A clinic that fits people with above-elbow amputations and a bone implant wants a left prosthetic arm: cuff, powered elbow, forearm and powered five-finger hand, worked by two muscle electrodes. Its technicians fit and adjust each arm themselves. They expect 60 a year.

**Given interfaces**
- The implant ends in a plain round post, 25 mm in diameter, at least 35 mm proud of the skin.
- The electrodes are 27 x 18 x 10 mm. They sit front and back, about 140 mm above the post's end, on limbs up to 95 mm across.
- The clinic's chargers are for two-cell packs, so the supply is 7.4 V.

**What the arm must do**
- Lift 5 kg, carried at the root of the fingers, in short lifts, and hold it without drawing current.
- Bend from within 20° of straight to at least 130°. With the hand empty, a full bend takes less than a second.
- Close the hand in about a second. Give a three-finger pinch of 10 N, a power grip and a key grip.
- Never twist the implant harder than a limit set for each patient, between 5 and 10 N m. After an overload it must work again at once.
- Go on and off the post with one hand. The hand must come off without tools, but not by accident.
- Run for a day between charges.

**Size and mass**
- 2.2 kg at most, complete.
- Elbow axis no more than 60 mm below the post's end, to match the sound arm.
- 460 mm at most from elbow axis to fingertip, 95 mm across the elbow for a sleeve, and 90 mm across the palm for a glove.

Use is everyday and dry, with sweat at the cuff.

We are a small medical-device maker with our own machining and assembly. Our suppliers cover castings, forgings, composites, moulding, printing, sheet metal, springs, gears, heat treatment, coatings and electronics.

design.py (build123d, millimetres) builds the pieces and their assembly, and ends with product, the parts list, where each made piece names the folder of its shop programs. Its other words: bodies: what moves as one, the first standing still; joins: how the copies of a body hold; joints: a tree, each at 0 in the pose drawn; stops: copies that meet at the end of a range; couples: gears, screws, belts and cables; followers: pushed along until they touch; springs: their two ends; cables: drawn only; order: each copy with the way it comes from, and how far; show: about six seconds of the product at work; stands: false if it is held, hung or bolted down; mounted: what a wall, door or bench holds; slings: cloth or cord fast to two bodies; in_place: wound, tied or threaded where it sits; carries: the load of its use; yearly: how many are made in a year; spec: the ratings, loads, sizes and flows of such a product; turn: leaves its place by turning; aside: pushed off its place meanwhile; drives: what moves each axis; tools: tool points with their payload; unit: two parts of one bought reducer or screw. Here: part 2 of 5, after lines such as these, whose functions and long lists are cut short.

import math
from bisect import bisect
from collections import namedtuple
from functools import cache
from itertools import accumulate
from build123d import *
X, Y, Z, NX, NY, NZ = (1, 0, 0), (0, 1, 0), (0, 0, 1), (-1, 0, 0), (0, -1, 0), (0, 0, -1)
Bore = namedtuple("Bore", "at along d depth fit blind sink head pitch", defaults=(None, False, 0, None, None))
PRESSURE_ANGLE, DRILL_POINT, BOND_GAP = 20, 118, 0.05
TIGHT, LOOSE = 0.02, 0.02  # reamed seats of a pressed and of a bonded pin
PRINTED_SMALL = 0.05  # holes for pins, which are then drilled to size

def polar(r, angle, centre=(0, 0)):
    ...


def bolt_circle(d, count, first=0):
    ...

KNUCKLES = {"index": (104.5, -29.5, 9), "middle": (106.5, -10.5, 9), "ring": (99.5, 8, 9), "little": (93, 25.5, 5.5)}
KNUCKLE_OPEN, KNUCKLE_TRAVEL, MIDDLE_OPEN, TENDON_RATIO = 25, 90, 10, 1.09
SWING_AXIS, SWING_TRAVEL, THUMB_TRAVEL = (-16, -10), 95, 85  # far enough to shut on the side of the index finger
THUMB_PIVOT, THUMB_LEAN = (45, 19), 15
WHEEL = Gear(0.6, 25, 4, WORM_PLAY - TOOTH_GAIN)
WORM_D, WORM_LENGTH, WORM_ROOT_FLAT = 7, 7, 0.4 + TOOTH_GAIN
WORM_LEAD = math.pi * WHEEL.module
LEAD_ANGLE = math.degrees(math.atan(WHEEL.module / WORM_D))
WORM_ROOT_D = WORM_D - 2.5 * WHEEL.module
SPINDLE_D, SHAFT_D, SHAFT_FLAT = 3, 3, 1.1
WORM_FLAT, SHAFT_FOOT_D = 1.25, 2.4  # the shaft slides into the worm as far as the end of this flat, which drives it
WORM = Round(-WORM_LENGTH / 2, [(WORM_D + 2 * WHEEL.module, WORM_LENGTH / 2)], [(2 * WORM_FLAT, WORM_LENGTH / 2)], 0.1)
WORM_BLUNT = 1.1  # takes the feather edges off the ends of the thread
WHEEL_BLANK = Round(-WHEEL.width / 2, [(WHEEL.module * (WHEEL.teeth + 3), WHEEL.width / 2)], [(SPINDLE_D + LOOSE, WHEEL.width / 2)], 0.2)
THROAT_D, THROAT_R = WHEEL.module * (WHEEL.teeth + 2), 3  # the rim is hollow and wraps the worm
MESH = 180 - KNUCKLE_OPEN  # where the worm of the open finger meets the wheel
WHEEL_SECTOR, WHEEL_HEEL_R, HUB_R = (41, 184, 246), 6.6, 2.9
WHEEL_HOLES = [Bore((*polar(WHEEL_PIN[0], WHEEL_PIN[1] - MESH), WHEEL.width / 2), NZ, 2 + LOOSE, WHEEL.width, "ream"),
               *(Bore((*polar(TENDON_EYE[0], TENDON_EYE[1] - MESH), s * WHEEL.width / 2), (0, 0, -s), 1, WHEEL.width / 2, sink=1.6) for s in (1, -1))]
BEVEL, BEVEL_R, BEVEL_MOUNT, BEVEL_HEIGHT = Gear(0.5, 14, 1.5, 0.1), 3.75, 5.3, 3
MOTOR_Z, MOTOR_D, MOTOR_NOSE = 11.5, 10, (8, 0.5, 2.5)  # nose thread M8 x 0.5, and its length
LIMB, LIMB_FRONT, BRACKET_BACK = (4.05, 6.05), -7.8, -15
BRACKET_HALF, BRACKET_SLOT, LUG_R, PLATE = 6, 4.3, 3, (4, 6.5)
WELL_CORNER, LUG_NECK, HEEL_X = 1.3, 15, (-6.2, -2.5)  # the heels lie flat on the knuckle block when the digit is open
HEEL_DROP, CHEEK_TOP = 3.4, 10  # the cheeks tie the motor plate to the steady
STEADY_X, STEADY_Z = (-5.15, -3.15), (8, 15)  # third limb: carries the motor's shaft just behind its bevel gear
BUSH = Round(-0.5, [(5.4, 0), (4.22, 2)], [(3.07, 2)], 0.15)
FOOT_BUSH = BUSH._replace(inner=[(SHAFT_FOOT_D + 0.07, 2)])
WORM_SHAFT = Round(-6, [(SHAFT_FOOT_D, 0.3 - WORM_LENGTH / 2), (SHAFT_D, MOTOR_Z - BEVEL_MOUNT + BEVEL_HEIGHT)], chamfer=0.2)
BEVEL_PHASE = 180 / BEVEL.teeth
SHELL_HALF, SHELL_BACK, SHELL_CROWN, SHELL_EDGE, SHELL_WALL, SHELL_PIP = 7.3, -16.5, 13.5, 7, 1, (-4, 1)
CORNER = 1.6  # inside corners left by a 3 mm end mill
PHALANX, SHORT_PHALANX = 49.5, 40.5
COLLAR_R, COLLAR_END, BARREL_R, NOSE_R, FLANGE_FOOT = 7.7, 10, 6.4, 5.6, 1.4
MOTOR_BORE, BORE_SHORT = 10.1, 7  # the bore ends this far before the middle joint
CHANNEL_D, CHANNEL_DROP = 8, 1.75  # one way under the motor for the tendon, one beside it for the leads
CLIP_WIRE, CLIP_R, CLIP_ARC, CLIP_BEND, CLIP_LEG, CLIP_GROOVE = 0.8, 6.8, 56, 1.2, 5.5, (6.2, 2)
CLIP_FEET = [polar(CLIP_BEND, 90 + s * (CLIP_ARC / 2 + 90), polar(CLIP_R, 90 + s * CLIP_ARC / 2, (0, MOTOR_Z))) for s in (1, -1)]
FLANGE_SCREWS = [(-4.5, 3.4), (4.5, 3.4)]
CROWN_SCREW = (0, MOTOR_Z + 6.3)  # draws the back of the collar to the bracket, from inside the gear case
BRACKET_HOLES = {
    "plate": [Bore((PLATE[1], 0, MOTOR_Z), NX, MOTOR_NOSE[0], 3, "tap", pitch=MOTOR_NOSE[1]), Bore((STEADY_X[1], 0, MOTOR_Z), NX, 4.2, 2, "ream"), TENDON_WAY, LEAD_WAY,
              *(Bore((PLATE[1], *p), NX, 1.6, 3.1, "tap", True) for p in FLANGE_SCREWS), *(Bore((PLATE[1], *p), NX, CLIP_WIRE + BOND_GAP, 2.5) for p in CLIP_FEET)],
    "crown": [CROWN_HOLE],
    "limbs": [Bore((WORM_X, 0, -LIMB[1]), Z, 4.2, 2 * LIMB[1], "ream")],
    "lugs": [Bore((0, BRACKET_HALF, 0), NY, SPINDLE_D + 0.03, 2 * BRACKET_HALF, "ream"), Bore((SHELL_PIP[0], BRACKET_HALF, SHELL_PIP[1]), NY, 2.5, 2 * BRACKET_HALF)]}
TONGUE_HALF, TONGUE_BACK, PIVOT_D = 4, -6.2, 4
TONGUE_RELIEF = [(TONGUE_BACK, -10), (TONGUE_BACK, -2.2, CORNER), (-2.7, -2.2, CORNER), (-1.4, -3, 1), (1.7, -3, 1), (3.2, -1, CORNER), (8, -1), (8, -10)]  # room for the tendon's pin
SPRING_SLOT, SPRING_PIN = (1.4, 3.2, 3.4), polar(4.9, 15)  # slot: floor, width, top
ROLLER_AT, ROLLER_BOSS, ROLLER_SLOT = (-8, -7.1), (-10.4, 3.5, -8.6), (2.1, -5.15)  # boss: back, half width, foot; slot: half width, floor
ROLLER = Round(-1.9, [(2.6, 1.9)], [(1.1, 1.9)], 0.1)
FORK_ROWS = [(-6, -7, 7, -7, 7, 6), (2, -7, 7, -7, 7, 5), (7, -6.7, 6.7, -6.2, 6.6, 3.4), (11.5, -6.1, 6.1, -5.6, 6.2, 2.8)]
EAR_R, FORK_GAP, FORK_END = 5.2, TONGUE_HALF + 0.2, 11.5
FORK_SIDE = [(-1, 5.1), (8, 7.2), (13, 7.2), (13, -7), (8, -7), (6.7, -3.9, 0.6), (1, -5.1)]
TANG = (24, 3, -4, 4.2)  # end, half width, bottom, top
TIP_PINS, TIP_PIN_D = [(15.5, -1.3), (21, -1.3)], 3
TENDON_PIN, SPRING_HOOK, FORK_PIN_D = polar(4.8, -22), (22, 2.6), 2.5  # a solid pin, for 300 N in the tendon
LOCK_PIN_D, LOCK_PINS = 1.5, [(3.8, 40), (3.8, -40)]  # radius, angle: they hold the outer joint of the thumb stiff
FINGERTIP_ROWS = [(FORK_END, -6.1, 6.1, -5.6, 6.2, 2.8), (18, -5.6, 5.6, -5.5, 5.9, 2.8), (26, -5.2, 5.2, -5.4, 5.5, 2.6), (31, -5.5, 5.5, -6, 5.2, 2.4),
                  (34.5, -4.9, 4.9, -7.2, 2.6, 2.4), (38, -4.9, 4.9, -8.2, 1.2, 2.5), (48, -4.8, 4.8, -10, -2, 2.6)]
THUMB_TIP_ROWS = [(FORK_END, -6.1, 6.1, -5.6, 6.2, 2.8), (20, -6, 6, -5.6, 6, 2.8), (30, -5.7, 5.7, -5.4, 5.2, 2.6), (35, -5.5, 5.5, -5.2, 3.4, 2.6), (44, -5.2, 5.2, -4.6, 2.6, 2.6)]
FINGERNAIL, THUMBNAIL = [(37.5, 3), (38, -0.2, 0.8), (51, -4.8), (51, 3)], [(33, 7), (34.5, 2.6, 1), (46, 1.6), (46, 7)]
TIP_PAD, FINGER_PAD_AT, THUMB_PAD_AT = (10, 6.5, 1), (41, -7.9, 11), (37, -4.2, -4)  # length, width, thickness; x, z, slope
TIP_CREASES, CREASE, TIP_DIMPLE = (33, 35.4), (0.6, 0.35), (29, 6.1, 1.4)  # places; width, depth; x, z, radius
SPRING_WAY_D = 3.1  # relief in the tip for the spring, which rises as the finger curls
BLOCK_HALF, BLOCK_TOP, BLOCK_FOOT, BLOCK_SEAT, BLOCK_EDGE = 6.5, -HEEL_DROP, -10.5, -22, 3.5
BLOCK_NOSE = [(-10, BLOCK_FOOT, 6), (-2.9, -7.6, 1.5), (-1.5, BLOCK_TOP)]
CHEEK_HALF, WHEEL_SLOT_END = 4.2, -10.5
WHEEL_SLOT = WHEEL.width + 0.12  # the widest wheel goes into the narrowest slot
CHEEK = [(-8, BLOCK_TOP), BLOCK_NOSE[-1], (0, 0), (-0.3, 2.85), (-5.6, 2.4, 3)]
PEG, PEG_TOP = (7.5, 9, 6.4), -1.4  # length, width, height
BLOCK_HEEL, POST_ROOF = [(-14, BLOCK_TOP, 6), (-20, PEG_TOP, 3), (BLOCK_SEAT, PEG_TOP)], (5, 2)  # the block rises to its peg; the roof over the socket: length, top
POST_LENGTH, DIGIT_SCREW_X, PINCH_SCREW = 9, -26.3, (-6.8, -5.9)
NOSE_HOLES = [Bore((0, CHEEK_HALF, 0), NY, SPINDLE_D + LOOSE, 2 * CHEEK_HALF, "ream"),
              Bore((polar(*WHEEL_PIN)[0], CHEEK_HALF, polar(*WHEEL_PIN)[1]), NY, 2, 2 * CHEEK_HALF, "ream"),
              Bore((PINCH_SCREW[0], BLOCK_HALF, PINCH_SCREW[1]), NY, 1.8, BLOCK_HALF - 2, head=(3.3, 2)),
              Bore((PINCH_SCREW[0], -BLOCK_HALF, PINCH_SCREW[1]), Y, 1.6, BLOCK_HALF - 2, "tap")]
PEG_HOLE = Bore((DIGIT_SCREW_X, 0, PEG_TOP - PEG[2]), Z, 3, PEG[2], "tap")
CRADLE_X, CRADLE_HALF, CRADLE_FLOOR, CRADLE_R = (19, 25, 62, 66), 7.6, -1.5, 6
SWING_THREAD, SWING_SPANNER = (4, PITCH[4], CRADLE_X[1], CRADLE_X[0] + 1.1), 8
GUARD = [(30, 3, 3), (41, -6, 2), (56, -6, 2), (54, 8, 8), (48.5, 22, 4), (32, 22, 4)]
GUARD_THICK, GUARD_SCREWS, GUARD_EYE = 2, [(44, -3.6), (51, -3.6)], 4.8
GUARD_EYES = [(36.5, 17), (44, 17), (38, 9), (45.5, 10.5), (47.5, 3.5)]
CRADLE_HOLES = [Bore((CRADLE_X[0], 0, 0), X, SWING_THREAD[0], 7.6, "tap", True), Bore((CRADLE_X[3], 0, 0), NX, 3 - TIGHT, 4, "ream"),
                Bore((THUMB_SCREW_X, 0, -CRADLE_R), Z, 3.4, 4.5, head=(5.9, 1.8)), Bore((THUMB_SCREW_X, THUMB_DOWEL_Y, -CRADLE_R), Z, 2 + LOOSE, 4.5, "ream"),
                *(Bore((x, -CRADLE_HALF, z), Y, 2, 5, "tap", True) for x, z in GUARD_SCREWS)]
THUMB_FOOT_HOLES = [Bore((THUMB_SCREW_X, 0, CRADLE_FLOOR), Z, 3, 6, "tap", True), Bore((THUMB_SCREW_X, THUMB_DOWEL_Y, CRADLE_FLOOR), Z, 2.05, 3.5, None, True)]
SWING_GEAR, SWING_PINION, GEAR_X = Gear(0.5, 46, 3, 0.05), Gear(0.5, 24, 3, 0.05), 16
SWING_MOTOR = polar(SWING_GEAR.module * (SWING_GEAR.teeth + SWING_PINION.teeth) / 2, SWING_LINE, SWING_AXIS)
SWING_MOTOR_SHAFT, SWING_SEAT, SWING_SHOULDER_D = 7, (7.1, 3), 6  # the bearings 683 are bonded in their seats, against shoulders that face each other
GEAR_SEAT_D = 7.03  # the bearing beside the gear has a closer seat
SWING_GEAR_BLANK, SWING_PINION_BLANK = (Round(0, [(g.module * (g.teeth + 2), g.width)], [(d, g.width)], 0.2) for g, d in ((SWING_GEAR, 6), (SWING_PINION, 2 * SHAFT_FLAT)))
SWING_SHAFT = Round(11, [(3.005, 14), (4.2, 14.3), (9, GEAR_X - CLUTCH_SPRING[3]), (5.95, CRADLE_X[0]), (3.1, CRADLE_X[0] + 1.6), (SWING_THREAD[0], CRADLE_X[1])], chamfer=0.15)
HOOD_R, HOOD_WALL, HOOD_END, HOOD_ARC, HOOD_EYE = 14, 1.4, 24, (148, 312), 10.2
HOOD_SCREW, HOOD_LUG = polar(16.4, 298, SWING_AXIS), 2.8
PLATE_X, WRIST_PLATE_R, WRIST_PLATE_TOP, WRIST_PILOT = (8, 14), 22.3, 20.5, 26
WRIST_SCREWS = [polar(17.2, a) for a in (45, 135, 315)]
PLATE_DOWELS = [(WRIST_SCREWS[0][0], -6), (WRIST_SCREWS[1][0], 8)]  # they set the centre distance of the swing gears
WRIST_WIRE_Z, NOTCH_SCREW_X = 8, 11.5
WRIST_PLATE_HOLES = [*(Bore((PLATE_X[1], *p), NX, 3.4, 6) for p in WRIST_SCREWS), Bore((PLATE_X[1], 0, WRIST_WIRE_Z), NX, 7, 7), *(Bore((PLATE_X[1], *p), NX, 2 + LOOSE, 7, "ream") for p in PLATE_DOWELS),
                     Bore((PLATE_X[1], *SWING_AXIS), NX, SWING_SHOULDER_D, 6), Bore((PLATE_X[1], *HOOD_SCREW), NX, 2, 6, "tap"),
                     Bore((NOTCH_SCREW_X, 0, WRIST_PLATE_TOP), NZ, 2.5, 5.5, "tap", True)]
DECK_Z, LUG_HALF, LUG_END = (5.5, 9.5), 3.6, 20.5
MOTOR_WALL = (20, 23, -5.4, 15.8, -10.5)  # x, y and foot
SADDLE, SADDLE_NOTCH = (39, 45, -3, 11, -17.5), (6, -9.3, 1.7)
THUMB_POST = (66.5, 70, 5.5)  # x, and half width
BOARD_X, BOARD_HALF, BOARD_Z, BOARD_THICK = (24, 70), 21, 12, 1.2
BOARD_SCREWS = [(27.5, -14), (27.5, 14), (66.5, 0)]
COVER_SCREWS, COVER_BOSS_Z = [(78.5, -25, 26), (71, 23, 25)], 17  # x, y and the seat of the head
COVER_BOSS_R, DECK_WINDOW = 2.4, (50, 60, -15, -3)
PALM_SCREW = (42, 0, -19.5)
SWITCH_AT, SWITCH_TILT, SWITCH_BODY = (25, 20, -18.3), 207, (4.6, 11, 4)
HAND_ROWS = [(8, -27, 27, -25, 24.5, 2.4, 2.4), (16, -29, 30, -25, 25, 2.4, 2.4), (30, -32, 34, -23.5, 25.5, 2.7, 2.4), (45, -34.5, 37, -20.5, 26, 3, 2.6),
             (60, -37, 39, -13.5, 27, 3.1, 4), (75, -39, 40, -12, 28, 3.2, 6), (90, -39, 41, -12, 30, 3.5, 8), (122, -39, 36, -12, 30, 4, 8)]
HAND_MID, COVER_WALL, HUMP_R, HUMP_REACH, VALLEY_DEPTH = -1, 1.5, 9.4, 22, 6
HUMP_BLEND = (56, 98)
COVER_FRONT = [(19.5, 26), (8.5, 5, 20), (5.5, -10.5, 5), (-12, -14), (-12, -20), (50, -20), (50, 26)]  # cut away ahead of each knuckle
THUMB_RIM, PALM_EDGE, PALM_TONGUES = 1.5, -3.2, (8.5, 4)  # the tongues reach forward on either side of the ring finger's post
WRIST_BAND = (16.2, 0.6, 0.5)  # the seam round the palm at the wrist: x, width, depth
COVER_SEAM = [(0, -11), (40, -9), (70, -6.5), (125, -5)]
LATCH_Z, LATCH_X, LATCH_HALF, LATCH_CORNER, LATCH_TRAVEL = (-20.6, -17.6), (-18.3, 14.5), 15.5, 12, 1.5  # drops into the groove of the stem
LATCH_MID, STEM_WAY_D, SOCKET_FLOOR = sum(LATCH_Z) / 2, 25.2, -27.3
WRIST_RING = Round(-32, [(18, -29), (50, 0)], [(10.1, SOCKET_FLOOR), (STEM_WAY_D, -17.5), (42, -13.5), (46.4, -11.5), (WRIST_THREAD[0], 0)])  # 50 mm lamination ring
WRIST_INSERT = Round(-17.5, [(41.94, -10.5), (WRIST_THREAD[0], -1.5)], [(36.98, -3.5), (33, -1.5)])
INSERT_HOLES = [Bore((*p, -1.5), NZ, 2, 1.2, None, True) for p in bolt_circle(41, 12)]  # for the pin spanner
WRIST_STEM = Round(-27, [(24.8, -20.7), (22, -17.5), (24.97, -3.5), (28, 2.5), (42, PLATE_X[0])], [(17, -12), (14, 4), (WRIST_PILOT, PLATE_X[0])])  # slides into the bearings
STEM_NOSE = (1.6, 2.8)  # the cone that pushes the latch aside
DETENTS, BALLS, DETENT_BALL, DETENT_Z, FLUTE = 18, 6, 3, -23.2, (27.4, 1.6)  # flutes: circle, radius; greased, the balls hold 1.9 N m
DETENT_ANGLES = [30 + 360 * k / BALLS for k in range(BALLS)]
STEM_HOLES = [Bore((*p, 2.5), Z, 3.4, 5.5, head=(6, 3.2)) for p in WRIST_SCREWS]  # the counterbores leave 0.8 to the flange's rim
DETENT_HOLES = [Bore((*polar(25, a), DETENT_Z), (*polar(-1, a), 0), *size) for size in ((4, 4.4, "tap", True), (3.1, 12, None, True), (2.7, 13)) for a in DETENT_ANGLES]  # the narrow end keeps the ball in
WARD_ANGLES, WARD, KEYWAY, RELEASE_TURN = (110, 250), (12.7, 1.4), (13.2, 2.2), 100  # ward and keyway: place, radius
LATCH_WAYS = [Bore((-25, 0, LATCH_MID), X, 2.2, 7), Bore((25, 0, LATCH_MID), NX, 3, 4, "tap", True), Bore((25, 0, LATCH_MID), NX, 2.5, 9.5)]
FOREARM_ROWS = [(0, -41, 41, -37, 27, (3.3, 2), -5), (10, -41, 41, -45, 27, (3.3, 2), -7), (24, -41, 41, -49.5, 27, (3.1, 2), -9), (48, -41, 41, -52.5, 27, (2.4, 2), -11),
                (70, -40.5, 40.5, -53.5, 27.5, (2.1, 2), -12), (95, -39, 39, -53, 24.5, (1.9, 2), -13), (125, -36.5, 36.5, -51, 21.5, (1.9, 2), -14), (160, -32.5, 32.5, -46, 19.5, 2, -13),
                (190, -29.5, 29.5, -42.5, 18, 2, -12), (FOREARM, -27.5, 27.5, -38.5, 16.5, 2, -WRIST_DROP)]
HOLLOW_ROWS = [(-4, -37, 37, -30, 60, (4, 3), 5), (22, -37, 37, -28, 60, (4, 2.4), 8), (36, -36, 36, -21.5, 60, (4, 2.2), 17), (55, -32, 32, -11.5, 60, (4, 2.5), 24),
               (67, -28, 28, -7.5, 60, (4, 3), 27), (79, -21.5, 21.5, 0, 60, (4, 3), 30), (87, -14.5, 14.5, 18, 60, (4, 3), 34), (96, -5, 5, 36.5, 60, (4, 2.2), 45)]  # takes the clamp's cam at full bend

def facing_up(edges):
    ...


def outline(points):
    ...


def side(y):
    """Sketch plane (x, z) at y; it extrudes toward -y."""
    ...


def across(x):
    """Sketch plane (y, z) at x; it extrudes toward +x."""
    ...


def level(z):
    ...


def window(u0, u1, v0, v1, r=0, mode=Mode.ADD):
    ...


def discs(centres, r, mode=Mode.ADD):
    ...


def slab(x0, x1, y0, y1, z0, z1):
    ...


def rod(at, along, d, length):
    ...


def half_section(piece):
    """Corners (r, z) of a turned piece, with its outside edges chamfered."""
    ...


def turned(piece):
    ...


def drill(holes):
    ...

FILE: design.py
def tooth_gap(module, teeth, backlash, shift=0):
    """The room between two involute teeth, about the +x axis; shift: how far the hob stands back."""
    pitch_r, angle = module * teeth / 2, math.radians(PRESSURE_ANGLE)
    base, root, tip = pitch_r * math.cos(angle), pitch_r + shift - 1.25 * module, pitch_r + 1.5 * shift + 1.2 * module
    wider = backlash / 2 - shift * math.tan(angle)

    def flank(r, s):
        roll = math.acos(min(1, base / r))
        return Vector(*polar(r, s * math.degrees(math.pi / 2 / teeth + wider / pitch_r + math.tan(roll) - roll - math.tan(angle) + angle)))
    low = max(base, root + shift / 2)
    foot = 0.6 if low > root else 1  # the gap narrows into its fillets
    edges = [Edge.make_three_point_arc(flank(low, s), flank(pitch_r + shift, s), flank(tip, s)) for s in (1, -1)]
    edges += [Edge.make_line(flank(r, s), flank(r, -s)) for r, s in ((root, foot), (tip, 1))]
    edges += [Edge.make_line(flank(root, s * foot), flank(low, s)) for s in (1, -1) if low > root]
    return facing_up(edges)


# ======== Sculpted skins
def arch(y0, y1, mid, top, power, shares):
    """Points (y, z) at these shares of the length of half a superellipse, from y0 to y1."""
    turns = [k * math.pi / 400 for k in range(401)]
    fine = [((y0 + y1) / 2 - (y1 - y0) / 2 * math.copysign(abs(math.cos(t)) ** (2 / power), math.cos(t)), mid + (top - mid) * round(math.sin(t), 9) ** (2 / power)) for t in turns]
    run, points = [0, *accumulate(math.dist(a, b) for a, b in zip(fine, fine[1:]))], []
    for share in shares:
        k = min(bisect(run, share * run[-1]) - 1, 399)
        points.append(mix(fine[k], fine[k + 1], (share * run[-1] - run[k]) / (run[k + 1] - run[k])))
    return points


def mix(a, b, share):
    return tuple(u + (v - u) * share for u, v in zip(a, b))


def ease(x, x0, x1):
    t = min(max((x - x0) / (x1 - x0), 0), 1)
    return t * t * (3 - 2 * t)


def arch_edge(x, points, shares, way):
    length = sum(math.dist(a, b) for a, b in zip(points, points[1:]))
    return Edge.make_spline([Vector(x, *p) for p in points], [Vector(0, 0, way * length), Vector(0, 0, -way * length)], parameters=shares, scale=False)


def row_at(rows, x):
    """The row at x, on curves through the given rows that never overshoot them."""
    rates = [[(v - u) / (b[0] - a[0]) for u, v in zip(a, b)] for a, b in zip(rows, rows[1:])]
    slopes = [rates[0], *([2 * p * q / (p + q) if p * q > 0 else 0 for p, q in zip(a, b)] for a, b in zip(rates, rates[1:])), rates[-1]]
    k = min(max(bisect([r[0] for r in rows], x) - 1, 0), len(rows) - 2)
    h = rows[k + 1][0] - rows[k][0]
    t = (x - rows[k][0]) / h
    return [(1 + 2 * t) * (1 - t) ** 2 * a + t * (1 - t) ** 2 * h * p + t * t * (3 - 2 * t) * b + t * t * (t - 1) * h * q for a, b, p, q in zip(rows[k], rows[k + 1], slopes[k], slopes[k + 1])]


def body(rows, wall=0, dome=0, count=20):
    """A smooth solid through rows (x, y0, y1, z0, z1, fullness, widest line). With wall: the room inside, open at both ends; dome rounds the far end."""
    rows = [(*r[:5], *(r[5] if isinstance(r[5], tuple) else (r[5], r[5])), r[6] if len(r) > 6 else (r[3] + r[4]) / 2) for r in rows]
    first, last, shares = rows[0][0] - abs(wall), rows[-1][0] + abs(wall) - dome, [k / 12 for k in range(13)]
    stations = [(first + (last - first) * k / (count - 1), 1) for k in range(count)]
    stations += [(last + polar(dome, a)[1], polar(1, a)[0]) for a in (20, 40, 60, 78) if dome]
    wires = []
    for x, size in stations:
        _, y0, y1, z0, z1, above, below, mid = row_at(rows, x)
        steep = math.hypot(1, row_at(rows, x + 0.5)[3] - row_at(rows, x - 0.5)[3])
        halves = ((z1 - wall, above, 1), (z0 + wall * steep, below, -1))
        wires.append(Wire([arch_edge(x, arch((y0 + wall) * size, (y1 - wall) * size, mid, mid + (z - mid) * size, n, shares), shares, way) for z, n, way in halves]))
    return Solid.make_loft(wires)


def knuckle_line(x, wall):
    """Points (y, z) over the four knuckle humps at x, from the thumb side to the little finger's."""
    r, crowns = HUMP_R - wall, []
    for kx, ky, kz in KNUCKLES.values():
        ahead = 18 * math.tanh(max(x - kx, 0) / 18)
        crowns.append((ky, kz + math.sqrt(HUMP_REACH**2 - ahead**2) - wall * (1 + ahead / 60) - 2 * ease(kx - x, 0, 24), kx))
    points = [crowns[0][:2]]
    for a, b in zip(crowns, crowns[1:]):
        depth = VALLEY_DEPTH * ease(x - (a[2] + b[2]) / 2, -6, 5)
        points += [(a[0] + (b[0] - a[0]) * t, a[1] + (b[1] - a[1]) * ease(t, 0.3, 0.8) - depth * dip) for t, dip in ((0.3, 0.35), (0.5, 1), (0.7, 0.35), (1, 0))]
    flanks = [[polar(r, 90 - s * 45, (y, z - r)), (y + s * r, z - r), (y + s * (r + 1.2), (z - r + HAND_MID) / 2), (y + s * (r + 1.6), HAND_MID)] for s, (y, z, _) in ((-1, crowns[0]), (1, crowns[-1]))]
    return flanks[0][::-1] + points + flanks[1]


@cache
def hand_skin(wall=0):
    """The body of the hand: round at the wrist, flowing into four humps at the knuckles."""
    line = knuckle_line(HUMP_BLEND[1], 0)
    run = [0, *accumulate(math.dist(a, b) for a, b in zip(line, line[1:]))]
    shares, even = [s / run[-1] for s in run], [k / 20 for k in range(21)]
    first, last, count, wires = HAND_ROWS[0][0] - wall, HAND_ROWS[-1][0] + wall, 28, []
    for k in range(count):
        x, y0, y1, z0, z1, above, below = row_at(HAND_ROWS, first + (last - first) * k / (count - 1))
        back = [mix(a, b, ease(x, *HUMP_BLEND)) for a, b in zip(arch(y0 + wall, y1 - wall, HAND_MID, z1 - wall, above, shares), knuckle_line(x, wall))]
        wires.append(Wire([arch_edge(x, back, shares, 1), arch_edge(x, arch(back[0][0], back[-1][0], HAND_MID, z0 + wall, below, even), even, -1)]))
    return Solid.make_loft(wires)


@cache
def forearm_skin(wall=0):
    return body(FOREARM_ROWS, wall, count=28)


def hollow(wall):
    return body(HOLLOW_ROWS, wall, count=32)


def beyond(seam, drop=0, to=-80):
    """All that lies between a seam (x, z) and a height, right across the arm."""
    line = [Vector(x, z - drop) for x, z in seam]
    corners = [line[-1], Vector(line[-1].X, to), Vector(line[0].X, to), line[0]]
    return Solid.extrude(side(60) * facing_up([Edge.make_spline(line), *(Edge.make_line(a, b) for a, b in zip(corners, corners[1:]))]), Vector(0, -120, 0))


# ======== Digits
def wheel_sector():
    first, last, heel = (a - MESH for a in WHEEL_SECTOR)
    with BuildPart() as sector:
        with BuildSketch(Plane.XZ):
            add(outline(half_section(WHEEL_BLANK)))
            discs([(THROAT_D / 2 + THROAT_R, 0)], THROAT_R, Mode.SUBTRACT)
        revolve(axis=Axis.Z)
        with BuildSketch():
            Circle(WHEEL_HEEL_R)
            add(outline([(0, 0), polar(12, heel), polar(20, 170), polar(12, first)]), mode=Mode.SUBTRACT)
            add(outline([(0, 0), polar(12, first), polar(20, (first + last) / 2), polar(12, last)]))
            Circle(HUB_R)
            fillet([v for v in vertices() if abs(math.hypot(v.X, v.Y) - HUB_R) < 0.01], CORNER)
        extrude(amount=WHEEL.width, both=True, mode=Mode.INTERSECT)
    return sector.part


def throat_rise(z):
    """How far the teeth of the wheel rise round the worm, at z from their middle."""
    r = WORM.outer[0][0] / 2
    return r - math.sqrt(r**2 - z**2)


def make_worm_wheel():
    twist = math.degrees(math.tan(math.radians(LEAD_ANGLE)) / (WHEEL.module * WHEEL.teeth / 2))
    sector, stations = wheel_sector(), [k * (WHEEL.width / 4 + 0.05) for k in range(-2, 3)]
    cutter = Solid.make_loft([(Pos(0, 0, z) * Rot(0, 0, twist * z) * tooth_gap(WHEEL.module, WHEEL.teeth, WHEEL.backlash, throat_rise(z))).outer_wire() for z in stations])
    with BuildPart() as wheel:
        add(sector)
        add([Rot(0, 0, 360 * k / WHEEL.teeth) * cutter for k in range(-8, 3)], mode=Mode.SUBTRACT)
        drill(WHEEL_HOLES)
    return wheel.part


def worm_section():
    r, end = WORM.outer[0][0] / 2, WORM_LENGTH / 2
    return [(r - WORM_BLUNT, -end), (r, WORM_BLUNT - end), (r, end - WORM_BLUNT), (r - WORM_BLUNT, end), *half_section(WORM)[4:]]


def make_worm():
    depth = 2.25 * WHEEL.module + 0.2
    mouth = WORM_ROOT_FLAT / 2 + depth * math.tan(math.radians(PRESSURE_ANGLE))
    root = WORM_ROOT_D / 2
    groove = Plane.XZ * outline([(root, -WORM_ROOT_FLAT / 2), (root + depth, -mouth), (root + depth, mouth), (root, WORM_ROOT_FLAT / 2)])
    turn = Solid.sweep(groove, Wire([Edge.make_helix(WORM_LEAD, WORM_LEAD, root)]), is_frenet=True)
    with BuildPart() as worm:
        revolve(Plane.YZ * outline(worm_section()), Axis.Z)
        for k in range(-3, 3):
            add(Pos(0, 0, (k + 0.5) * WORM_LEAD) * turn, mode=Mode.SUBTRACT)
        extrude(Rot(0, 0, BEVEL_PHASE) * flatted_bore(LOOSE, WORM_FLAT), amount=WORM_LENGTH, both=True, mode=Mode.SUBTRACT)
    return worm.part


def make_worm_shaft():
    with BuildPart() as shaft:
        revolve(turned(WORM_SHAFT), Axis.Z)
        add(slab(SHAFT_FLAT, SHAFT_D, -SHAFT_D, SHAFT_D, MOTOR_Z - BEVEL_MOUNT, MOTOR_Z), mode=Mode.SUBTRACT)
        add(slab(WORM_FLAT, SHAFT_D, -SHAFT_D, SHAFT_D, WORM_SHAFT.outer[0][1], WORM_LENGTH / 2), mode=Mode.SUBTRACT)
    return shaft.part


def make_worm_bush():
    with BuildPart() as bush:
        revolve(turned(BUSH), Axis.Z)
    return bush.part


def make_foot_bush():
    with BuildPart() as bush:
        revolve(turned(FOOT_BUSH), Axis.Z)
    return bush.part


def flatted_bore(gap, flat=SHAFT_FLAT):
    with BuildSketch() as bore:
        Circle(SHAFT_D / 2 + gap)
        window(flat + gap, SHAFT_D, -SHAFT_D, SHAFT_D, mode=Mode.SUBTRACT)
    return bore.sketch


def make_bevel_gear():
    """A mitre gear: its teeth are those of the spur gear on its back cone, run in to the apex."""
    cone = BEVEL.module * BEVEL.teeth / math.sqrt(2)
    tip = math.tan(math.pi / 4 + math.atan(BEVEL.module / cone))
    gap = tooth_gap(BEVEL.module, BEVEL.teeth * math.sqrt(2), BEVEL.backlash)
    ends = [Plane((0, 0, BEVEL_MOUNT - cone * math.sqrt(2) * s), x_dir=(1, 0, 1), z_dir=(-1, 0, 1)) * scale(gap, s, about=(0, 0, 0)).face() for s in (0.55, 1.3)]
    cutter = Solid.make_loft([end.outer_wire() for end in ends])
    with BuildPart() as gear:
        with BuildSketch(Plane.XZ):
            add(outline([(0, 0), (BEVEL_R, 0), (BEVEL_R, BEVEL_MOUNT - BEVEL_R / tip), ((BEVEL_MOUNT - BEVEL_HEIGHT) * tip, BEVEL_HEIGHT), (0, BEVEL_HEIGHT)]))
        revolve(axis=Axis.Z)
        with PolarLocations(0, BEVEL.teeth):
            add(cutter, mode=Mode.SUBTRACT)
        extrude(flatted_bore(BOND_GAP), amount=BEVEL_HEIGHT, mode=Mode.SUBTRACT)
    return gear.part


def flange_sketch():
    discs([(0, MOTOR_Z)], COLLAR_R)
    add(outline([(-COLLAR_R, MOTOR_Z), (-COLLAR_R, FLANGE_FOOT, 2), (COLLAR_R, FLANGE_FOOT, 2), (COLLAR_R, MOTOR_Z)]))


def lug_sketch(back, top, *belly):
    """Side view of a gear case: the lug round the spindle, and the cheek that runs back to the worm."""
    Circle(LUG_R)
    add(outline([(back, top), (back, -LIMB[1]), *belly, polar(LUG_R, -70), polar(LUG_R, LUG_NECK), (PLATE[0], FLANGE_FOOT), (PLATE[0], top)]))


def make_gear_bracket():
    cos, sin = polar(1, KNUCKLE_OPEN)
    well = [(x, s * BRACKET_SLOT, r) for x, s, r in ((LIMB_FRONT, -1, CORNER), (PLATE[0], -1, WELL_CORNER), (PLATE[0], 1, WELL_CORNER), (LIMB_FRONT, 1, CORNER))]
    with BuildPart() as bracket:
        with BuildSketch(Plane.XZ):
            lug_sketch(BRACKET_BACK - 1, LIMB[1], (HEEL_X[0], -LIMB[1]), *((x, (x * sin - HEEL_DROP) / cos) for x in HEEL_X))
        extrude(amount=BRACKET_HALF, both=True)
        with BuildSketch():
            add(outline([(PLATE[1], -BRACKET_HALF), (PLATE[1], BRACKET_HALF), (BRACKET_BACK, BRACKET_HALF, 5.8), (BRACKET_BACK, -BRACKET_HALF, 5.8)]))
            add(outline(well), mode=Mode.SUBTRACT)
        extrude(amount=MOTOR_Z, both=True, mode=Mode.INTERSECT)
        with BuildSketch(across(BRACKET_BACK)):
            RectangleRounded(2 * BRACKET_SLOT, 2 * LIMB[0], 1.3)
        extrude(amount=LIMB_FRONT + CORNER - BRACKET_BACK, mode=Mode.SUBTRACT)
        with BuildSketch(across(PLATE[0])):
            flange_sketch()
        extrude(amount=PLATE[1] - PLATE[0])
        with BuildSketch(across(STEADY_X[0])):
            add(outline([(-BRACKET_HALF, LIMB[1]), (BRACKET_HALF, LIMB[1]), (BRACKET_HALF, STEADY_Z[1], 4.5), (-BRACKET_HALF, STEADY_Z[1], 4.5)]))
            window(-BRACKET_SLOT, BRACKET_SLOT, LIMB[1], STEADY_Z[0], mode=Mode.SUBTRACT)
        extrude(amount=STEADY_X[1] - STEADY_X[0])
        with BuildSketch(level(LIMB[1])):
            window(STEADY_X[1], PLATE[0], -BRACKET_HALF, BRACKET_HALF)
            window(LIMB_FRONT, PLATE[0], -BRACKET_SLOT, BRACKET_SLOT, CORNER, Mode.SUBTRACT)
        extrude(amount=CHEEK_TOP - LIMB[1])
        for holes in BRACKET_HOLES.values():
            drill(holes)
    return bracket.part


def shell_body(wall):
    with BuildPart() as solid:
        top = MOTOR_Z + SHELL_HALF - wall
        with BuildSketch(Plane.XZ):
            add(outline([(PLATE[1], top), (SHELL_BACK + wall, top, SHELL_CROWN - wall), (SHELL_BACK + wall, -MOTOR_Z), (PLATE[1], -MOTOR_Z)]))
        extrude(amount=SHELL_HALF - wall, both=True)
        fillet([e for e in edges() if abs(e.center().Y) > 1 and e.center().X < PLATE[1] - 1 and e.center().Z > 1 - MOTOR_Z], SHELL_EDGE - wall)
    return solid.part


def make_knuckle_shell():
    outside, inside = shell_body(0), shell_body(SHELL_WALL)
    with BuildPart() as shell:
        add(outside)
        add(inside, mode=Mode.SUBTRACT)
        with BuildSketch(Plane.XZ):
            lug_sketch(SHELL_BACK - 1, 2 * MOTOR_Z, (LIMB_FRONT, -LIMB[1]))
            Circle(SPINDLE_D / 2 + 0.15, mode=Mode.SUBTRACT)
        extrude(amount=2 * COLLAR_R, both=True, mode=Mode.INTERSECT)
        for s in (1, -1):  # pips that snap into the bracket
            add(Solid.make_cone(1.25, 0.9, 0.9, Plane((SHELL_PIP[0], s * (BRACKET_HALF + 0.5), SHELL_PIP[1]), z_dir=(0, -s, 0))))
    return shell.part


def housing_holes(length, tendon):
    if tendon:
        pins = [Bore((length + x, s * half, MOTOR_Z + z), (0, -s, 0), 1, half - 1.5) for (x, z), half in ((SPRING_PIN, TONGUE_HALF), (ROLLER_AT, ROLLER_BOSS[1])) for s in (1, -1)]
    else:
        pins = [Bore((x, TONGUE_HALF, z), NY, LOCK_PIN_D + BOND_GAP, 2 * TONGUE_HALF) for x, z in (polar(r, a - MIDDLE_OPEN, (length, MOTOR_Z)) for r, a in LOCK_PINS)]
    return {"flange": [*(Bore((PLATE[1], *p), X, 1.8, COLLAR_END - PLATE[1]) for p in FLANGE_SCREWS), *(Bore((PLATE[1], *p), X, CLIP_WIRE + BOND_GAP, COLLAR_END - PLATE[1]) for p in CLIP_FEET),
                       Bore((PLATE[1], *CROWN_SCREW), X, 1.6, 2.2, "tap", True)],
            "tongue": [Bore((length, TONGUE_HALF, MOTOR_Z), NY, PIVOT_D - TIGHT, 2 * TONGUE_HALF, "ream"), *pins]}


def channels(tendon):
    return [(CHANNEL_DROP, MOTOR_Z), (0, MOTOR_Z - CHANNEL_DROP)][:1 + tendon]

def finger_housing(length, tendon=True):
    back, half, foot = ROLLER_BOSS
    with BuildPart() as housing:
        with BuildSketch(level(MOTOR_Z)):
            groove = COLLAR_END + CLIP_GROOVE[1]
            add(outline([(COLLAR_END, 0), (COLLAR_END, CLIP_GROOVE[0]), (groove, CLIP_GROOVE[0]), (groove, BARREL_R), (length + BARREL_R - 0.2, BARREL_R, NOSE_R), (length + BARREL_R - 0.2, 0)]))
        revolve(axis=Axis((0, 0, MOTOR_Z), X))
        with BuildSketch(across(PLATE[1])):
            flange_sketch()
        extrude(amount=COLLAR_END - PLATE[1])
        if tendon:
            with BuildSketch(across(length + back)):
                window(-half, half, MOTOR_Z + foot, MOTOR_Z)
            extrude(amount=TONGUE_BACK - back)
            with BuildSketch():
                window(length + back - CORNER, length, -ROLLER_SLOT[0], ROLLER_SLOT[0], CORNER)
            extrude(amount=MOTOR_Z + ROLLER_SLOT[1], mode=Mode.SUBTRACT)
            with BuildSketch(Plane.XZ):
                add(Pos(length, MOTOR_Z) * outline(TONGUE_RELIEF))
            extrude(amount=COLLAR_R, both=True, mode=Mode.SUBTRACT)
            with BuildSketch(across(length + SPRING_SLOT[0])):
                window(-SPRING_SLOT[1] / 2, SPRING_SLOT[1] / 2, 0, MOTOR_Z + SPRING_SLOT[2], 1.3)
            extrude(amount=BARREL_R, mode=Mode.SUBTRACT)
        with BuildSketch(across(PLATE[1])):
            discs([(0, MOTOR_Z)], MOTOR_BORE / 2)
            discs(channels(tendon), CHANNEL_D / 2)
        extrude(amount=length - BORE_SHORT - PLATE[1], mode=Mode.SUBTRACT)
        with BuildSketch(across(length + TONGUE_BACK)):
            for s in (1, -1):
                window(s * TONGUE_HALF, s * COLLAR_R, 0, 2 * MOTOR_Z)
        extrude(amount=3 * BARREL_R, mode=Mode.SUBTRACT)
        for holes in housing_holes(length, tendon).values():
            drill(holes)
    return housing.part


def make_thumb_housing():
    return finger_housing(PHALANX, tendon=False)


def make_finger_housing():
    return finger_housing(PHALANX)


def make_little_finger_housing():
    return finger_housing(SHORT_PHALANX)


def make_housing_clip():
    """A wire staple: its legs pin the back of the collar to the bracket."""
    crown = [Vector(COLLAR_END + CLIP_BEND, *polar(CLIP_R, 90 + a, (0, MOTOR_Z))) for a in (CLIP_ARC / 2, 0, -CLIP_ARC / 2)]
    with BuildPart() as clip:
        with BuildLine():
            ThreePointArc(*crown)
            for foot, end in zip(CLIP_FEET, crown[::2]):
                Line((COLLAR_END - CLIP_LEG, *foot), (COLLAR_END, *foot))
                TangentArc((COLLAR_END, *foot), end, tangent=X)
        with BuildSketch(across(COLLAR_END - CLIP_LEG)):
            discs(CLIP_FEET[:1], CLIP_WIRE / 2)
        sweep()
    return clip.part


def make_tendon_roller():
    with BuildPart() as roller:
        revolve(turned(ROLLER), Axis.Z)
    return roller.part


def fork_holes(pins):
    return [Bore((x, s * half, z), (0, -s, 0), d - PRINTED_SMALL, half - 1) for (x, z), d, half in pins for s in (1, -1)]


FINGER_FORK_HOLES = fork_holes([(TENDON_PIN, FORK_PIN_D + BOND_GAP, FORK_ROWS[0][2]), (SPRING_HOOK, 1, TANG[1])])
THUMB_FORK_HOLES = fork_holes([(polar(*p), LOCK_PIN_D, FORK_ROWS[0][2]) for p in LOCK_PINS])


def fork(holes, tendon=True):
    end, half, bottom, top = TANG
    with BuildPart() as link:
        add(body(FORK_ROWS, count=8))
        with BuildSketch(Plane.XZ):
            Circle(EAR_R)
            add(outline(FORK_SIDE))
        extrude(amount=2 * EAR_R, both=True, mode=Mode.INTERSECT)
        with BuildSketch(Plane.XZ):
            Circle(BARREL_R + 0.4)
            window(-8, 4.5, -7.5, 9)
            if tendon:
                add(outline([(0, -2), (10.3, -2), (FORK_END + 1, -7.5), (0, -7.5)]))
        extrude(amount=FORK_GAP, both=True, mode=Mode.SUBTRACT)
        with BuildSketch(across(FORK_END)):
            window(-half, half, bottom, top, 1)
        extrude(amount=end - FORK_END)
        if tendon:
            with BuildSketch(Plane.XZ):
                window(0, end + 1, 0.8, 9)
            extrude(amount=SPRING_SLOT[1] / 2, both=True, mode=Mode.SUBTRACT)
        with BuildSketch(Plane.XZ):
            Circle(PIVOT_D / 2 + 0.1)
            discs(TIP_PINS, TIP_PIN_D / 2)
        extrude(amount=2 * EAR_R, both=True, mode=Mode.SUBTRACT)
        add([rod((0, s * 6.6, 0), (0, s, 0), 6.4, 1) for s in (1, -1)], mode=Mode.SUBTRACT)
        drill(holes)
    return link.part


def make_finger_fork():
    return fork(FINGER_FORK_HOLES)


def make_thumb_fork():
    return fork(THUMB_FORK_HOLES, tendon=False)


def pad_seat(x, z, slope):
    return Pos(x, 0, z) * Rot(0, 180 + slope, 0)


def tip(rows, nail, pad):
    end, half, bottom, top = TANG
    with BuildPart() as piece:
        add(body(rows, dome=4.5))
        with BuildSketch(across(FORK_END)):
            window(-half - 0.15, half + 0.15, bottom - 0.15, top + 0.15, 1.1)
        extrude(amount=end + 0.5 - FORK_END, mode=Mode.SUBTRACT)
        with BuildSketch(Plane.XZ):
            discs(TIP_PINS, TIP_PIN_D / 2)
            add(outline(nail))
        extrude(amount=2 * EAR_R, both=True, mode=Mode.SUBTRACT)
        add(pad_seat(*pad) * slab(-TIP_PAD[0], TIP_PAD[0] / 2 + 0.2, -EAR_R, EAR_R, 0, 3), mode=Mode.SUBTRACT)
    return piece.part


def make_fingertip():
    smooth, core = tip(FINGERTIP_ROWS, FINGERNAIL, FINGER_PAD_AT), body(FINGERTIP_ROWS, CREASE[1])
    with BuildPart() as piece:
        add(smooth)
        add([slab(x, x + CREASE[0], -8, 8, -4, 8) - core for x in TIP_CREASES], mode=Mode.SUBTRACT)
        with Locations((TIP_DIMPLE[0], 0, TIP_DIMPLE[1])):
            Sphere(TIP_DIMPLE[2], mode=Mode.SUBTRACT)
        x, z = SPRING_HOOK
        drill([Bore((x, 0, z), (-x, 0, math.hypot(*SPRING_PIN) - z), SPRING_WAY_D, x)])
    return piece.part


def make_thumb_tip():
    return tip(THUMB_TIP_ROWS, THUMBNAIL, THUMB_PAD_AT)


def make_tip_pad():
    with BuildPart() as pad:
        with BuildSketch():
            SlotOverall(*TIP_PAD[:2])
        extrude(amount=TIP_PAD[2])
    return pad.part


def block_nose(*top):
    """The forked end of a knuckle block, which carries the worm wheel and the spindle; top leads to its rear end."""
    back = top[-1][0]
    with BuildPart() as nose:
        with BuildSketch(Plane.XZ):
            add(outline([*top, (back, BLOCK_FOOT), *BLOCK_NOSE]))
        extrude(amount=BLOCK_HALF, both=True)
        with BuildSketch(across(back)):
            window(-BLOCK_HALF, BLOCK_HALF, BLOCK_FOOT, BLOCK_HALF, BLOCK_EDGE)
        extrude(amount=-back, mode=Mode.INTERSECT)
        with BuildSketch(Plane.XZ):
            Circle(HUB_R)
            add(outline(CHEEK))
        extrude(amount=CHEEK_HALF, both=True)
        with BuildSketch():
            window(WHEEL_SLOT_END, 2 * HUB_R, -WHEEL_SLOT / 2, WHEEL_SLOT / 2, CORNER)
        extrude(amount=-BLOCK_FOOT + 1, both=True, mode=Mode.SUBTRACT)
        drill(NOSE_HOLES)
    return nose.part


def make_knuckle_block():
    nose = block_nose(*BLOCK_HEEL)
    with BuildPart() as block:
        add(nose)
        with BuildSketch(across(BLOCK_SEAT)):
            window(-PEG[1] / 2, PEG[1] / 2, PEG_TOP - PEG[2], PEG_TOP, CORNER)
        extrude(amount=-PEG[0])
        drill([PEG_HOLE])
    return block.part


# ======== Thumb swing
THUMB_SEAT = Pos(THUMB_PIVOT[0], 0, THUMB_PIVOT[1]) * Rot(0, -90 - THUMB_LEAN, 0)


def moved(holes, place):
    return [h._replace(at=point(place, *h.at), along=way(place, h.along)) for h in holes]


def point(place, x=0, y=0, z=0):
    return tuple(round(v, 4) for v in (place * Pos(x, y, z)).position)


def way(place, direction):
    return tuple(round(v, 6) for v in (place * Pos(*direction)).position - place.position)


def make_thumb_block():
    nose = block_nose((BLOCK_SEAT - PEG[0], BLOCK_TOP))
    with BuildPart() as block:
        add(nose)
        split(bisect_by=Plane(THUMB_SEAT.inverse() * Pos(0, 0, CRADLE_FLOOR)))
        drill(moved(THUMB_FOOT_HOLES, THUMB_SEAT.inverse()))
    return block.part


def make_thumb_cradle():
    with BuildPart() as cradle:
        with BuildSketch(across(CRADLE_X[0])):
            add(outline([(-CRADLE_HALF, -CRADLE_R), (CRADLE_HALF, -CRADLE_R), (CRADLE_HALF, CRADLE_R, CRADLE_R), (-CRADLE_HALF, CRADLE_R, CRADLE_R)]))
        extrude(amount=CRADLE_X[3] - CRADLE_X[0])
        with BuildSketch(level(CRADLE_FLOOR)):
            window(*CRADLE_X[1:3], -2 * CRADLE_HALF, 2 * CRADLE_HALF)
        extrude(amount=2 * CRADLE_R, mode=Mode.SUBTRACT)
        drill(CRADLE_HOLES)
    return cradle.part


GUARD_HOLES = [Bore((*p, GUARD_THICK), NZ, 2.2, GUARD_THICK, sink=4.5) for p in GUARD_SCREWS]


def make_thumb_guard():
    with BuildPart() as guard:
        with BuildSketch():
            add(outline(GUARD))
            discs(GUARD_EYES, GUARD_EYE / 2, Mode.SUBTRACT)
        extrude(amount=GUARD_THICK)
        drill(GUARD_HOLES)
    return guard.part


def spur_gear(gear, blank):
    with BuildPart() as wheel:
        revolve(turned(blank), Axis.Z)
        with BuildSketch():
            with PolarLocations(0, gear.teeth):
                add(tooth_gap(gear.module, gear.teeth, gear.backlash))
        extrude(amount=gear.width, mode=Mode.SUBTRACT)
    return wheel.part


def make_swing_gear():
    return spur_gear(SWING_GEAR, SWING_GEAR_BLANK)


def make_swing_pinion():
    teeth = spur_gear(SWING_PINION, SWING_PINION_BLANK)
    with BuildPart() as pinion:
        add(teeth)
        extrude(flatted_bore(LOOSE), amount=SWING_PINION.width, mode=Mode.SUBTRACT)
    return pinion.part


def make_swing_shaft():
    with BuildPart() as shaft:
        revolve(turned(SWING_SHAFT), Axis.Z)
        add(slab(-SWING_SPANNER / 2, SWING_SPANNER / 2, -5, 5, 0, CRADLE_X[1]), mode=Mode.INTERSECT)
    return shaft.part


def make_gear_hood():
    first, last = HOOD_ARC
    with BuildPart() as hood:
        with BuildSketch(Plane((0, *SWING_AXIS), x_dir=X, z_dir=(0, *polar(1, first + 90)))):
            inner = HOOD_R - HOOD_WALL
            add(outline([(PLATE_X[1], inner), (PLATE_X[1], HOOD_R), (HOOD_END, HOOD_R, 2), (HOOD_END, HOOD_EYE), (HOOD_END - HOOD_WALL, HOOD_EYE), (HOOD_END - HOOD_WALL, inner)]))
        revolve(axis=Axis((0, *SWING_AXIS), X), revolution_arc=last - first)
        with BuildSketch(across(PLATE_X[1])):
            discs([HOOD_SCREW], HOOD_LUG + 0.4)
            discs([HOOD_SCREW], 1.1, Mode.SUBTRACT)
        extrude(amount=3)
    return hood.part


# ======== Palm
def post_span(knuckle):
    x, y, _ = knuckle
    return x + BLOCK_SEAT - POST_LENGTH, x + BLOCK_SEAT, y - BLOCK_HALF, y + BLOCK_HALF


CHASSIS_HOLES = [*(Bore((PLATE_X[1], *p), X, 3, LUG_END - PLATE_X[1], "tap") for p in WRIST_SCREWS), *(Bore((PLATE_X[1], *p), X, 2.01, 4.5, "ream", True) for p in PLATE_DOWELS),
                 Bore((MOTOR_WALL[0], *SWING_MOTOR), X, MOTOR_NOSE[0], 3, "tap", pitch=MOTOR_NOSE[1]), Bore((THUMB_POST[1], *SWING_AXIS), NX, SWING_SHOULDER_D, 3.5),
                 *(Bore((x + DIGIT_SCREW_X, y, z + BLOCK_FOOT), Z, 3.2, 3, head=(6, 1.2)) for x, y, z in KNUCKLES.values()),
                 Bore((*PALM_SCREW[:2], SADDLE[4]), Z, 2.5, SADDLE_NOTCH[1] - SADDLE[4], "tap"),
                 *(Bore((*p, BOARD_Z), NZ, 2, BOARD_Z - DECK_Z[0], "tap") for p in BOARD_SCREWS),
                 *(Bore((x, y, COVER_BOSS_Z), NZ, 2.5, 5.5, "tap", True) for x, y, _ in COVER_SCREWS)]


def make_hand_chassis():
    index, middle, ring, little = (post_span(k) for k in KNUCKLES.values())
    rear, lug = PLATE_X[1], WRIST_SCREWS[0][0]
    deck = [(rear, -lug - LUG_HALF), (LUG_END, -lug - LUG_HALF, 4), (index[0] - 8, index[2] + 6, 8), (index[0], index[2], 2), (index[1], index[2]), (index[1], middle[2]), (middle[1], middle[2]),
            (middle[1], middle[3]), (ring[1], middle[3], CORNER), (ring[1], ring[3]), (little[1], ring[3], CORNER), (little[1], little[3]), (little[0] - 12, little[3], 10), (LUG_END + 3, lug + LUG_HALF, 4),
            (rear, lug + LUG_HALF), (rear, lug - LUG_HALF), (MOTOR_WALL[0], lug - LUG_HALF, CORNER), (MOTOR_WALL[0], LUG_HALF - lug, CORNER), (rear, LUG_HALF - lug)]
    with BuildPart() as chassis:
        with BuildSketch(level(DECK_Z[0])):
            add(outline(deck))
            discs([p[:2] for p in COVER_SCREWS], COVER_BOSS_R)
            window(*DECK_WINDOW, 4, Mode.SUBTRACT)
        extrude(amount=DECK_Z[1] - DECK_Z[0])
        for y, z in WRIST_SCREWS:
            add(slab(rear, LUG_END, y - LUG_HALF, y + LUG_HALF, DECK_Z[0], z + math.copysign(LUG_HALF, z)))
        add([slab(*MOTOR_WALL, DECK_Z[0]), slab(*SADDLE, DECK_Z[0])])
        add(slab(*SADDLE[:3], *SADDLE_NOTCH), mode=Mode.SUBTRACT)
        add(slab(*THUMB_POST[:2], SWING_AXIS[0] - THUMB_POST[2], SWING_AXIS[0] + THUMB_POST[2], SWING_AXIS[1] - THUMB_POST[2], DECK_Z[0]))
        for x, y, z in KNUCKLES.values():
            with BuildSketch(across(x + BLOCK_SEAT)):
                add(outline([(y - BLOCK_HALF, DECK_Z[0]), (y - BLOCK_HALF, z + BLOCK_FOOT, BLOCK_EDGE), (y + BLOCK_HALF, z + BLOCK_FOOT, BLOCK_EDGE), (y + BLOCK_HALF, DECK_Z[0])]))
            extrude(amount=-POST_LENGTH)
            add(slab(x + BLOCK_SEAT - POST_ROOF[0], x + BLOCK_SEAT, y - BLOCK_HALF, y + BLOCK_HALF, DECK_Z[0], z + POST_ROOF[1]))
            with BuildSketch(across(x + BLOCK_SEAT)):
                with Locations((y, z + PEG_TOP - PEG[2] / 2)):
                    RectangleRounded(PEG[1] + 0.06, PEG[2] + 0.06, CORNER)
            extrude(amount=-PEG[0] - 0.2, mode=Mode.SUBTRACT)
        for centres, top, r in ((BOARD_SCREWS, BOARD_Z, 2.3), ([p[:2] for p in COVER_SCREWS], COVER_BOSS_Z, COVER_BOSS_R)):
            with BuildSketch(level(DECK_Z[1])):
                discs(centres, r)
            extrude(amount=top - DECK_Z[1])
        drill([*CHASSIS_HOLES, Bore((THUMB_POST[0], *SWING_AXIS), X, *SWING_SEAT)])
    return chassis.part


def make_wrist_plate():
    with BuildPart() as plate:
        with BuildSketch(across(PLATE_X[0])):
            Circle(WRIST_PLATE_R)
            discs([SWING_AXIS], HOOD_R)
            discs([HOOD_SCREW], HOOD_LUG)
            add(outline([(0, 0), polar(HOOD_R, -105, SWING_AXIS), polar(HOOD_LUG, -105, HOOD_SCREW), polar(HOOD_LUG, -55, HOOD_SCREW), polar(WRIST_PLATE_R, -99)]))
            window(-WRIST_PLATE_R, WRIST_PLATE_R, WRIST_PLATE_TOP, 30, mode=Mode.SUBTRACT)
        extrude(amount=PLATE_X[1] - PLATE_X[0])
        with BuildSketch(across(PLATE_X[0])):
            Circle(WRIST_PILOT / 2 - 0.02)
        extrude(amount=-1)
        drill([*WRIST_PLATE_HOLES, Bore((PLATE_X[1], *SWING_AXIS), NX, GEAR_SEAT_D, SWING_SEAT[1])])
    return plate.part


def make_back_cover():
    lanes = [-50, *((a[1] + b[1]) / 2 for a, b in zip(KNUCKLES.values(), list(KNUCKLES.values())[1:])), 50]
    with BuildPart() as cover:
        add(hand_skin())
        add(hand_skin(COVER_WALL), mode=Mode.SUBTRACT)
        add(beyond(COVER_SEAM), mode=Mode.SUBTRACT)
        add(slab(0, 130, -50, 0, -30, THUMB_RIM), mode=Mode.SUBTRACT)
        for (x, _, z), y0, y1 in zip(KNUCKLES.values(), lanes, lanes[1:]):
            with BuildSketch(side(y1)):
                add(Pos(x, z) * outline(COVER_FRONT))
            extrude(amount=y1 - y0, mode=Mode.SUBTRACT)
        for x, y, seat in COVER_SCREWS:
            add(rod((x, y, COVER_BOSS_Z), Z, 8, 20) & hand_skin(COVER_WALL / 2))
            drill([Bore((x, y, seat + 6), NZ, 2.8, 20, head=(5.8, 6))])
        add(slab(PLATE_X[0], NOTCH_SCREW_X + 4.5, -4.5, 4.5, WRIST_PLATE_TOP, WRIST_PLATE_TOP + 3.4))
        with BuildSketch(level(WRIST_PLATE_TOP + COVER_WALL)):
            SlotCenterToCenter(2 * NOTCH_SCREW_X, 6)
        extrude(amount=6, mode=Mode.SUBTRACT)
        drill([Bore((NOTCH_SCREW_X, 0, WRIST_PLATE_TOP), Z, 2.8, 2)])
    return cover.part


SWITCH_SEAT = Pos(SWITCH_AT) * Rot(SWITCH_TILT, 0, 0)


def make_palm_cover():
    _, middle, ring, little = (post_span(k) for k in KNUCKLES.values())
    gap, (wide, long, _) = 0.3, SWITCH_BODY
    front = [(ring[0] - gap, PALM_EDGE), (ring[0] - gap, little[2] - gap), (little[0] - gap, little[2] - gap), (little[0] - gap, 50)]
    tongues = [(ring[0] - COVER_WALL, ring[0] + reach, *sides) for reach, sides in zip(PALM_TONGUES, ((PALM_EDGE, ring[2] - gap), (ring[3] + gap, little[2] - gap)))]
    with BuildPart() as cover:
        add(hand_skin())
        add(hand_skin(COVER_WALL), mode=Mode.SUBTRACT)
        add(slab(WRIST_BAND[0], sum(WRIST_BAND[:2]), -50, 50, -40, 40) - hand_skin(WRIST_BAND[2]), mode=Mode.SUBTRACT)
        add(beyond(COVER_SEAM, gap), mode=Mode.INTERSECT)
        with BuildSketch():
            add(outline([(0, 50), (0, PALM_EDGE), *front]))
            for tongue in tongues:
                window(*tongue)
        extrude(amount=-40, mode=Mode.INTERSECT)
        inside = [slab(front[0][0] - COVER_WALL, front[0][0], PALM_EDGE, front[1][1], -20, KNUCKLES["ring"][2] + BLOCK_FOOT), *(slab(*tongue, -20, KNUCKLES["ring"][2] + BLOCK_FOOT) for tongue in tongues),
                  slab(*SADDLE[:2], PALM_EDGE, 4.5, -30, SADDLE[4]), SWITCH_SEAT * slab(-wide / 2 - 2, wide / 2 + 2, -long / 2 - 2, long / 2 + 2, 0, 6)]
        for boss in inside:
            add(boss & hand_skin(COVER_WALL / 2))
        with BuildSketch(Plane(SWITCH_SEAT).offset(1)):
            RectangleRounded(wide + 2, long + 2, 1)
        extrude(amount=6, mode=Mode.SUBTRACT)
        with BuildSketch(Plane(SWITCH_SEAT)):
            Rectangle(3.4, 7)
        extrude(amount=2, mode=Mode.SUBTRACT)
        drill([Bore((*PALM_SCREW[:2], PALM_SCREW[2] - 5), Z, 2.8, 8, head=(5.2, 5))])
    return cover.part


def bare_board(length, width, thick, screws, d):
    with BuildPart() as board:
        with BuildSketch():
            RectangleRounded(length, width, 2)
            discs(screws, d / 2, Mode.SUBTRACT)
        extrude(amount=thick)
    return board.part


HAND_BOARD_SCREWS = [(x - sum(BOARD_X) / 2, y) for x, y in BOARD_SCREWS]


def make_hand_board():
    return bare_board(BOARD_X[1] - BOARD_X[0], 2 * BOARD_HALF, BOARD_THICK, HAND_BOARD_SCREWS, 2.2)


# ======== Wrist
def stem_section(stem=WRIST_STEM):
    r = stem.outer[0][0] / 2
    return [(r - STEM_NOSE[0], stem.start), (r, stem.start + STEM_NOSE[1]), *half_section(stem)[2:]]


def make_wrist_stem():
    with BuildPart() as stem:
        revolve(Plane.XZ * outline(stem_section()), Axis.Z)
        with BuildSketch(level(WRIST_STEM.start)):
            discs(bolt_circle(FLUTE[0], DETENTS, DETENT_ANGLES[0]), FLUTE[1])
            discs([polar(KEYWAY[0], a - RELEASE_TURN) for a in WARD_ANGLES], KEYWAY[1])
        extrude(amount=LATCH_MID - WRIST_STEM.start, mode=Mode.SUBTRACT)
        drill(STEM_HOLES)
    return stem.part


def make_coupling_insert():
    with BuildPart() as insert:
        revolve(turned(WRIST_INSERT), Axis.Z)
        drill(INSERT_HOLES)
    return insert.part


def make_wrist_ring():
    with BuildPart() as ring:
        revolve(turned(WRIST_RING), Axis.Z)
        with BuildSketch(level(LATCH_Z[0])):
            window(LATCH_X[0], LATCH_X[1] + LATCH_TRAVEL, -LATCH_HALF - 0.1, LATCH_HALF + 0.1, LATCH_CORNER)
        extrude(amount=WRIST_INSERT.start - LATCH_Z[0], mode=Mode.SUBTRACT)
        drill(DETENT_HOLES + LATCH_WAYS)
    return ring.part
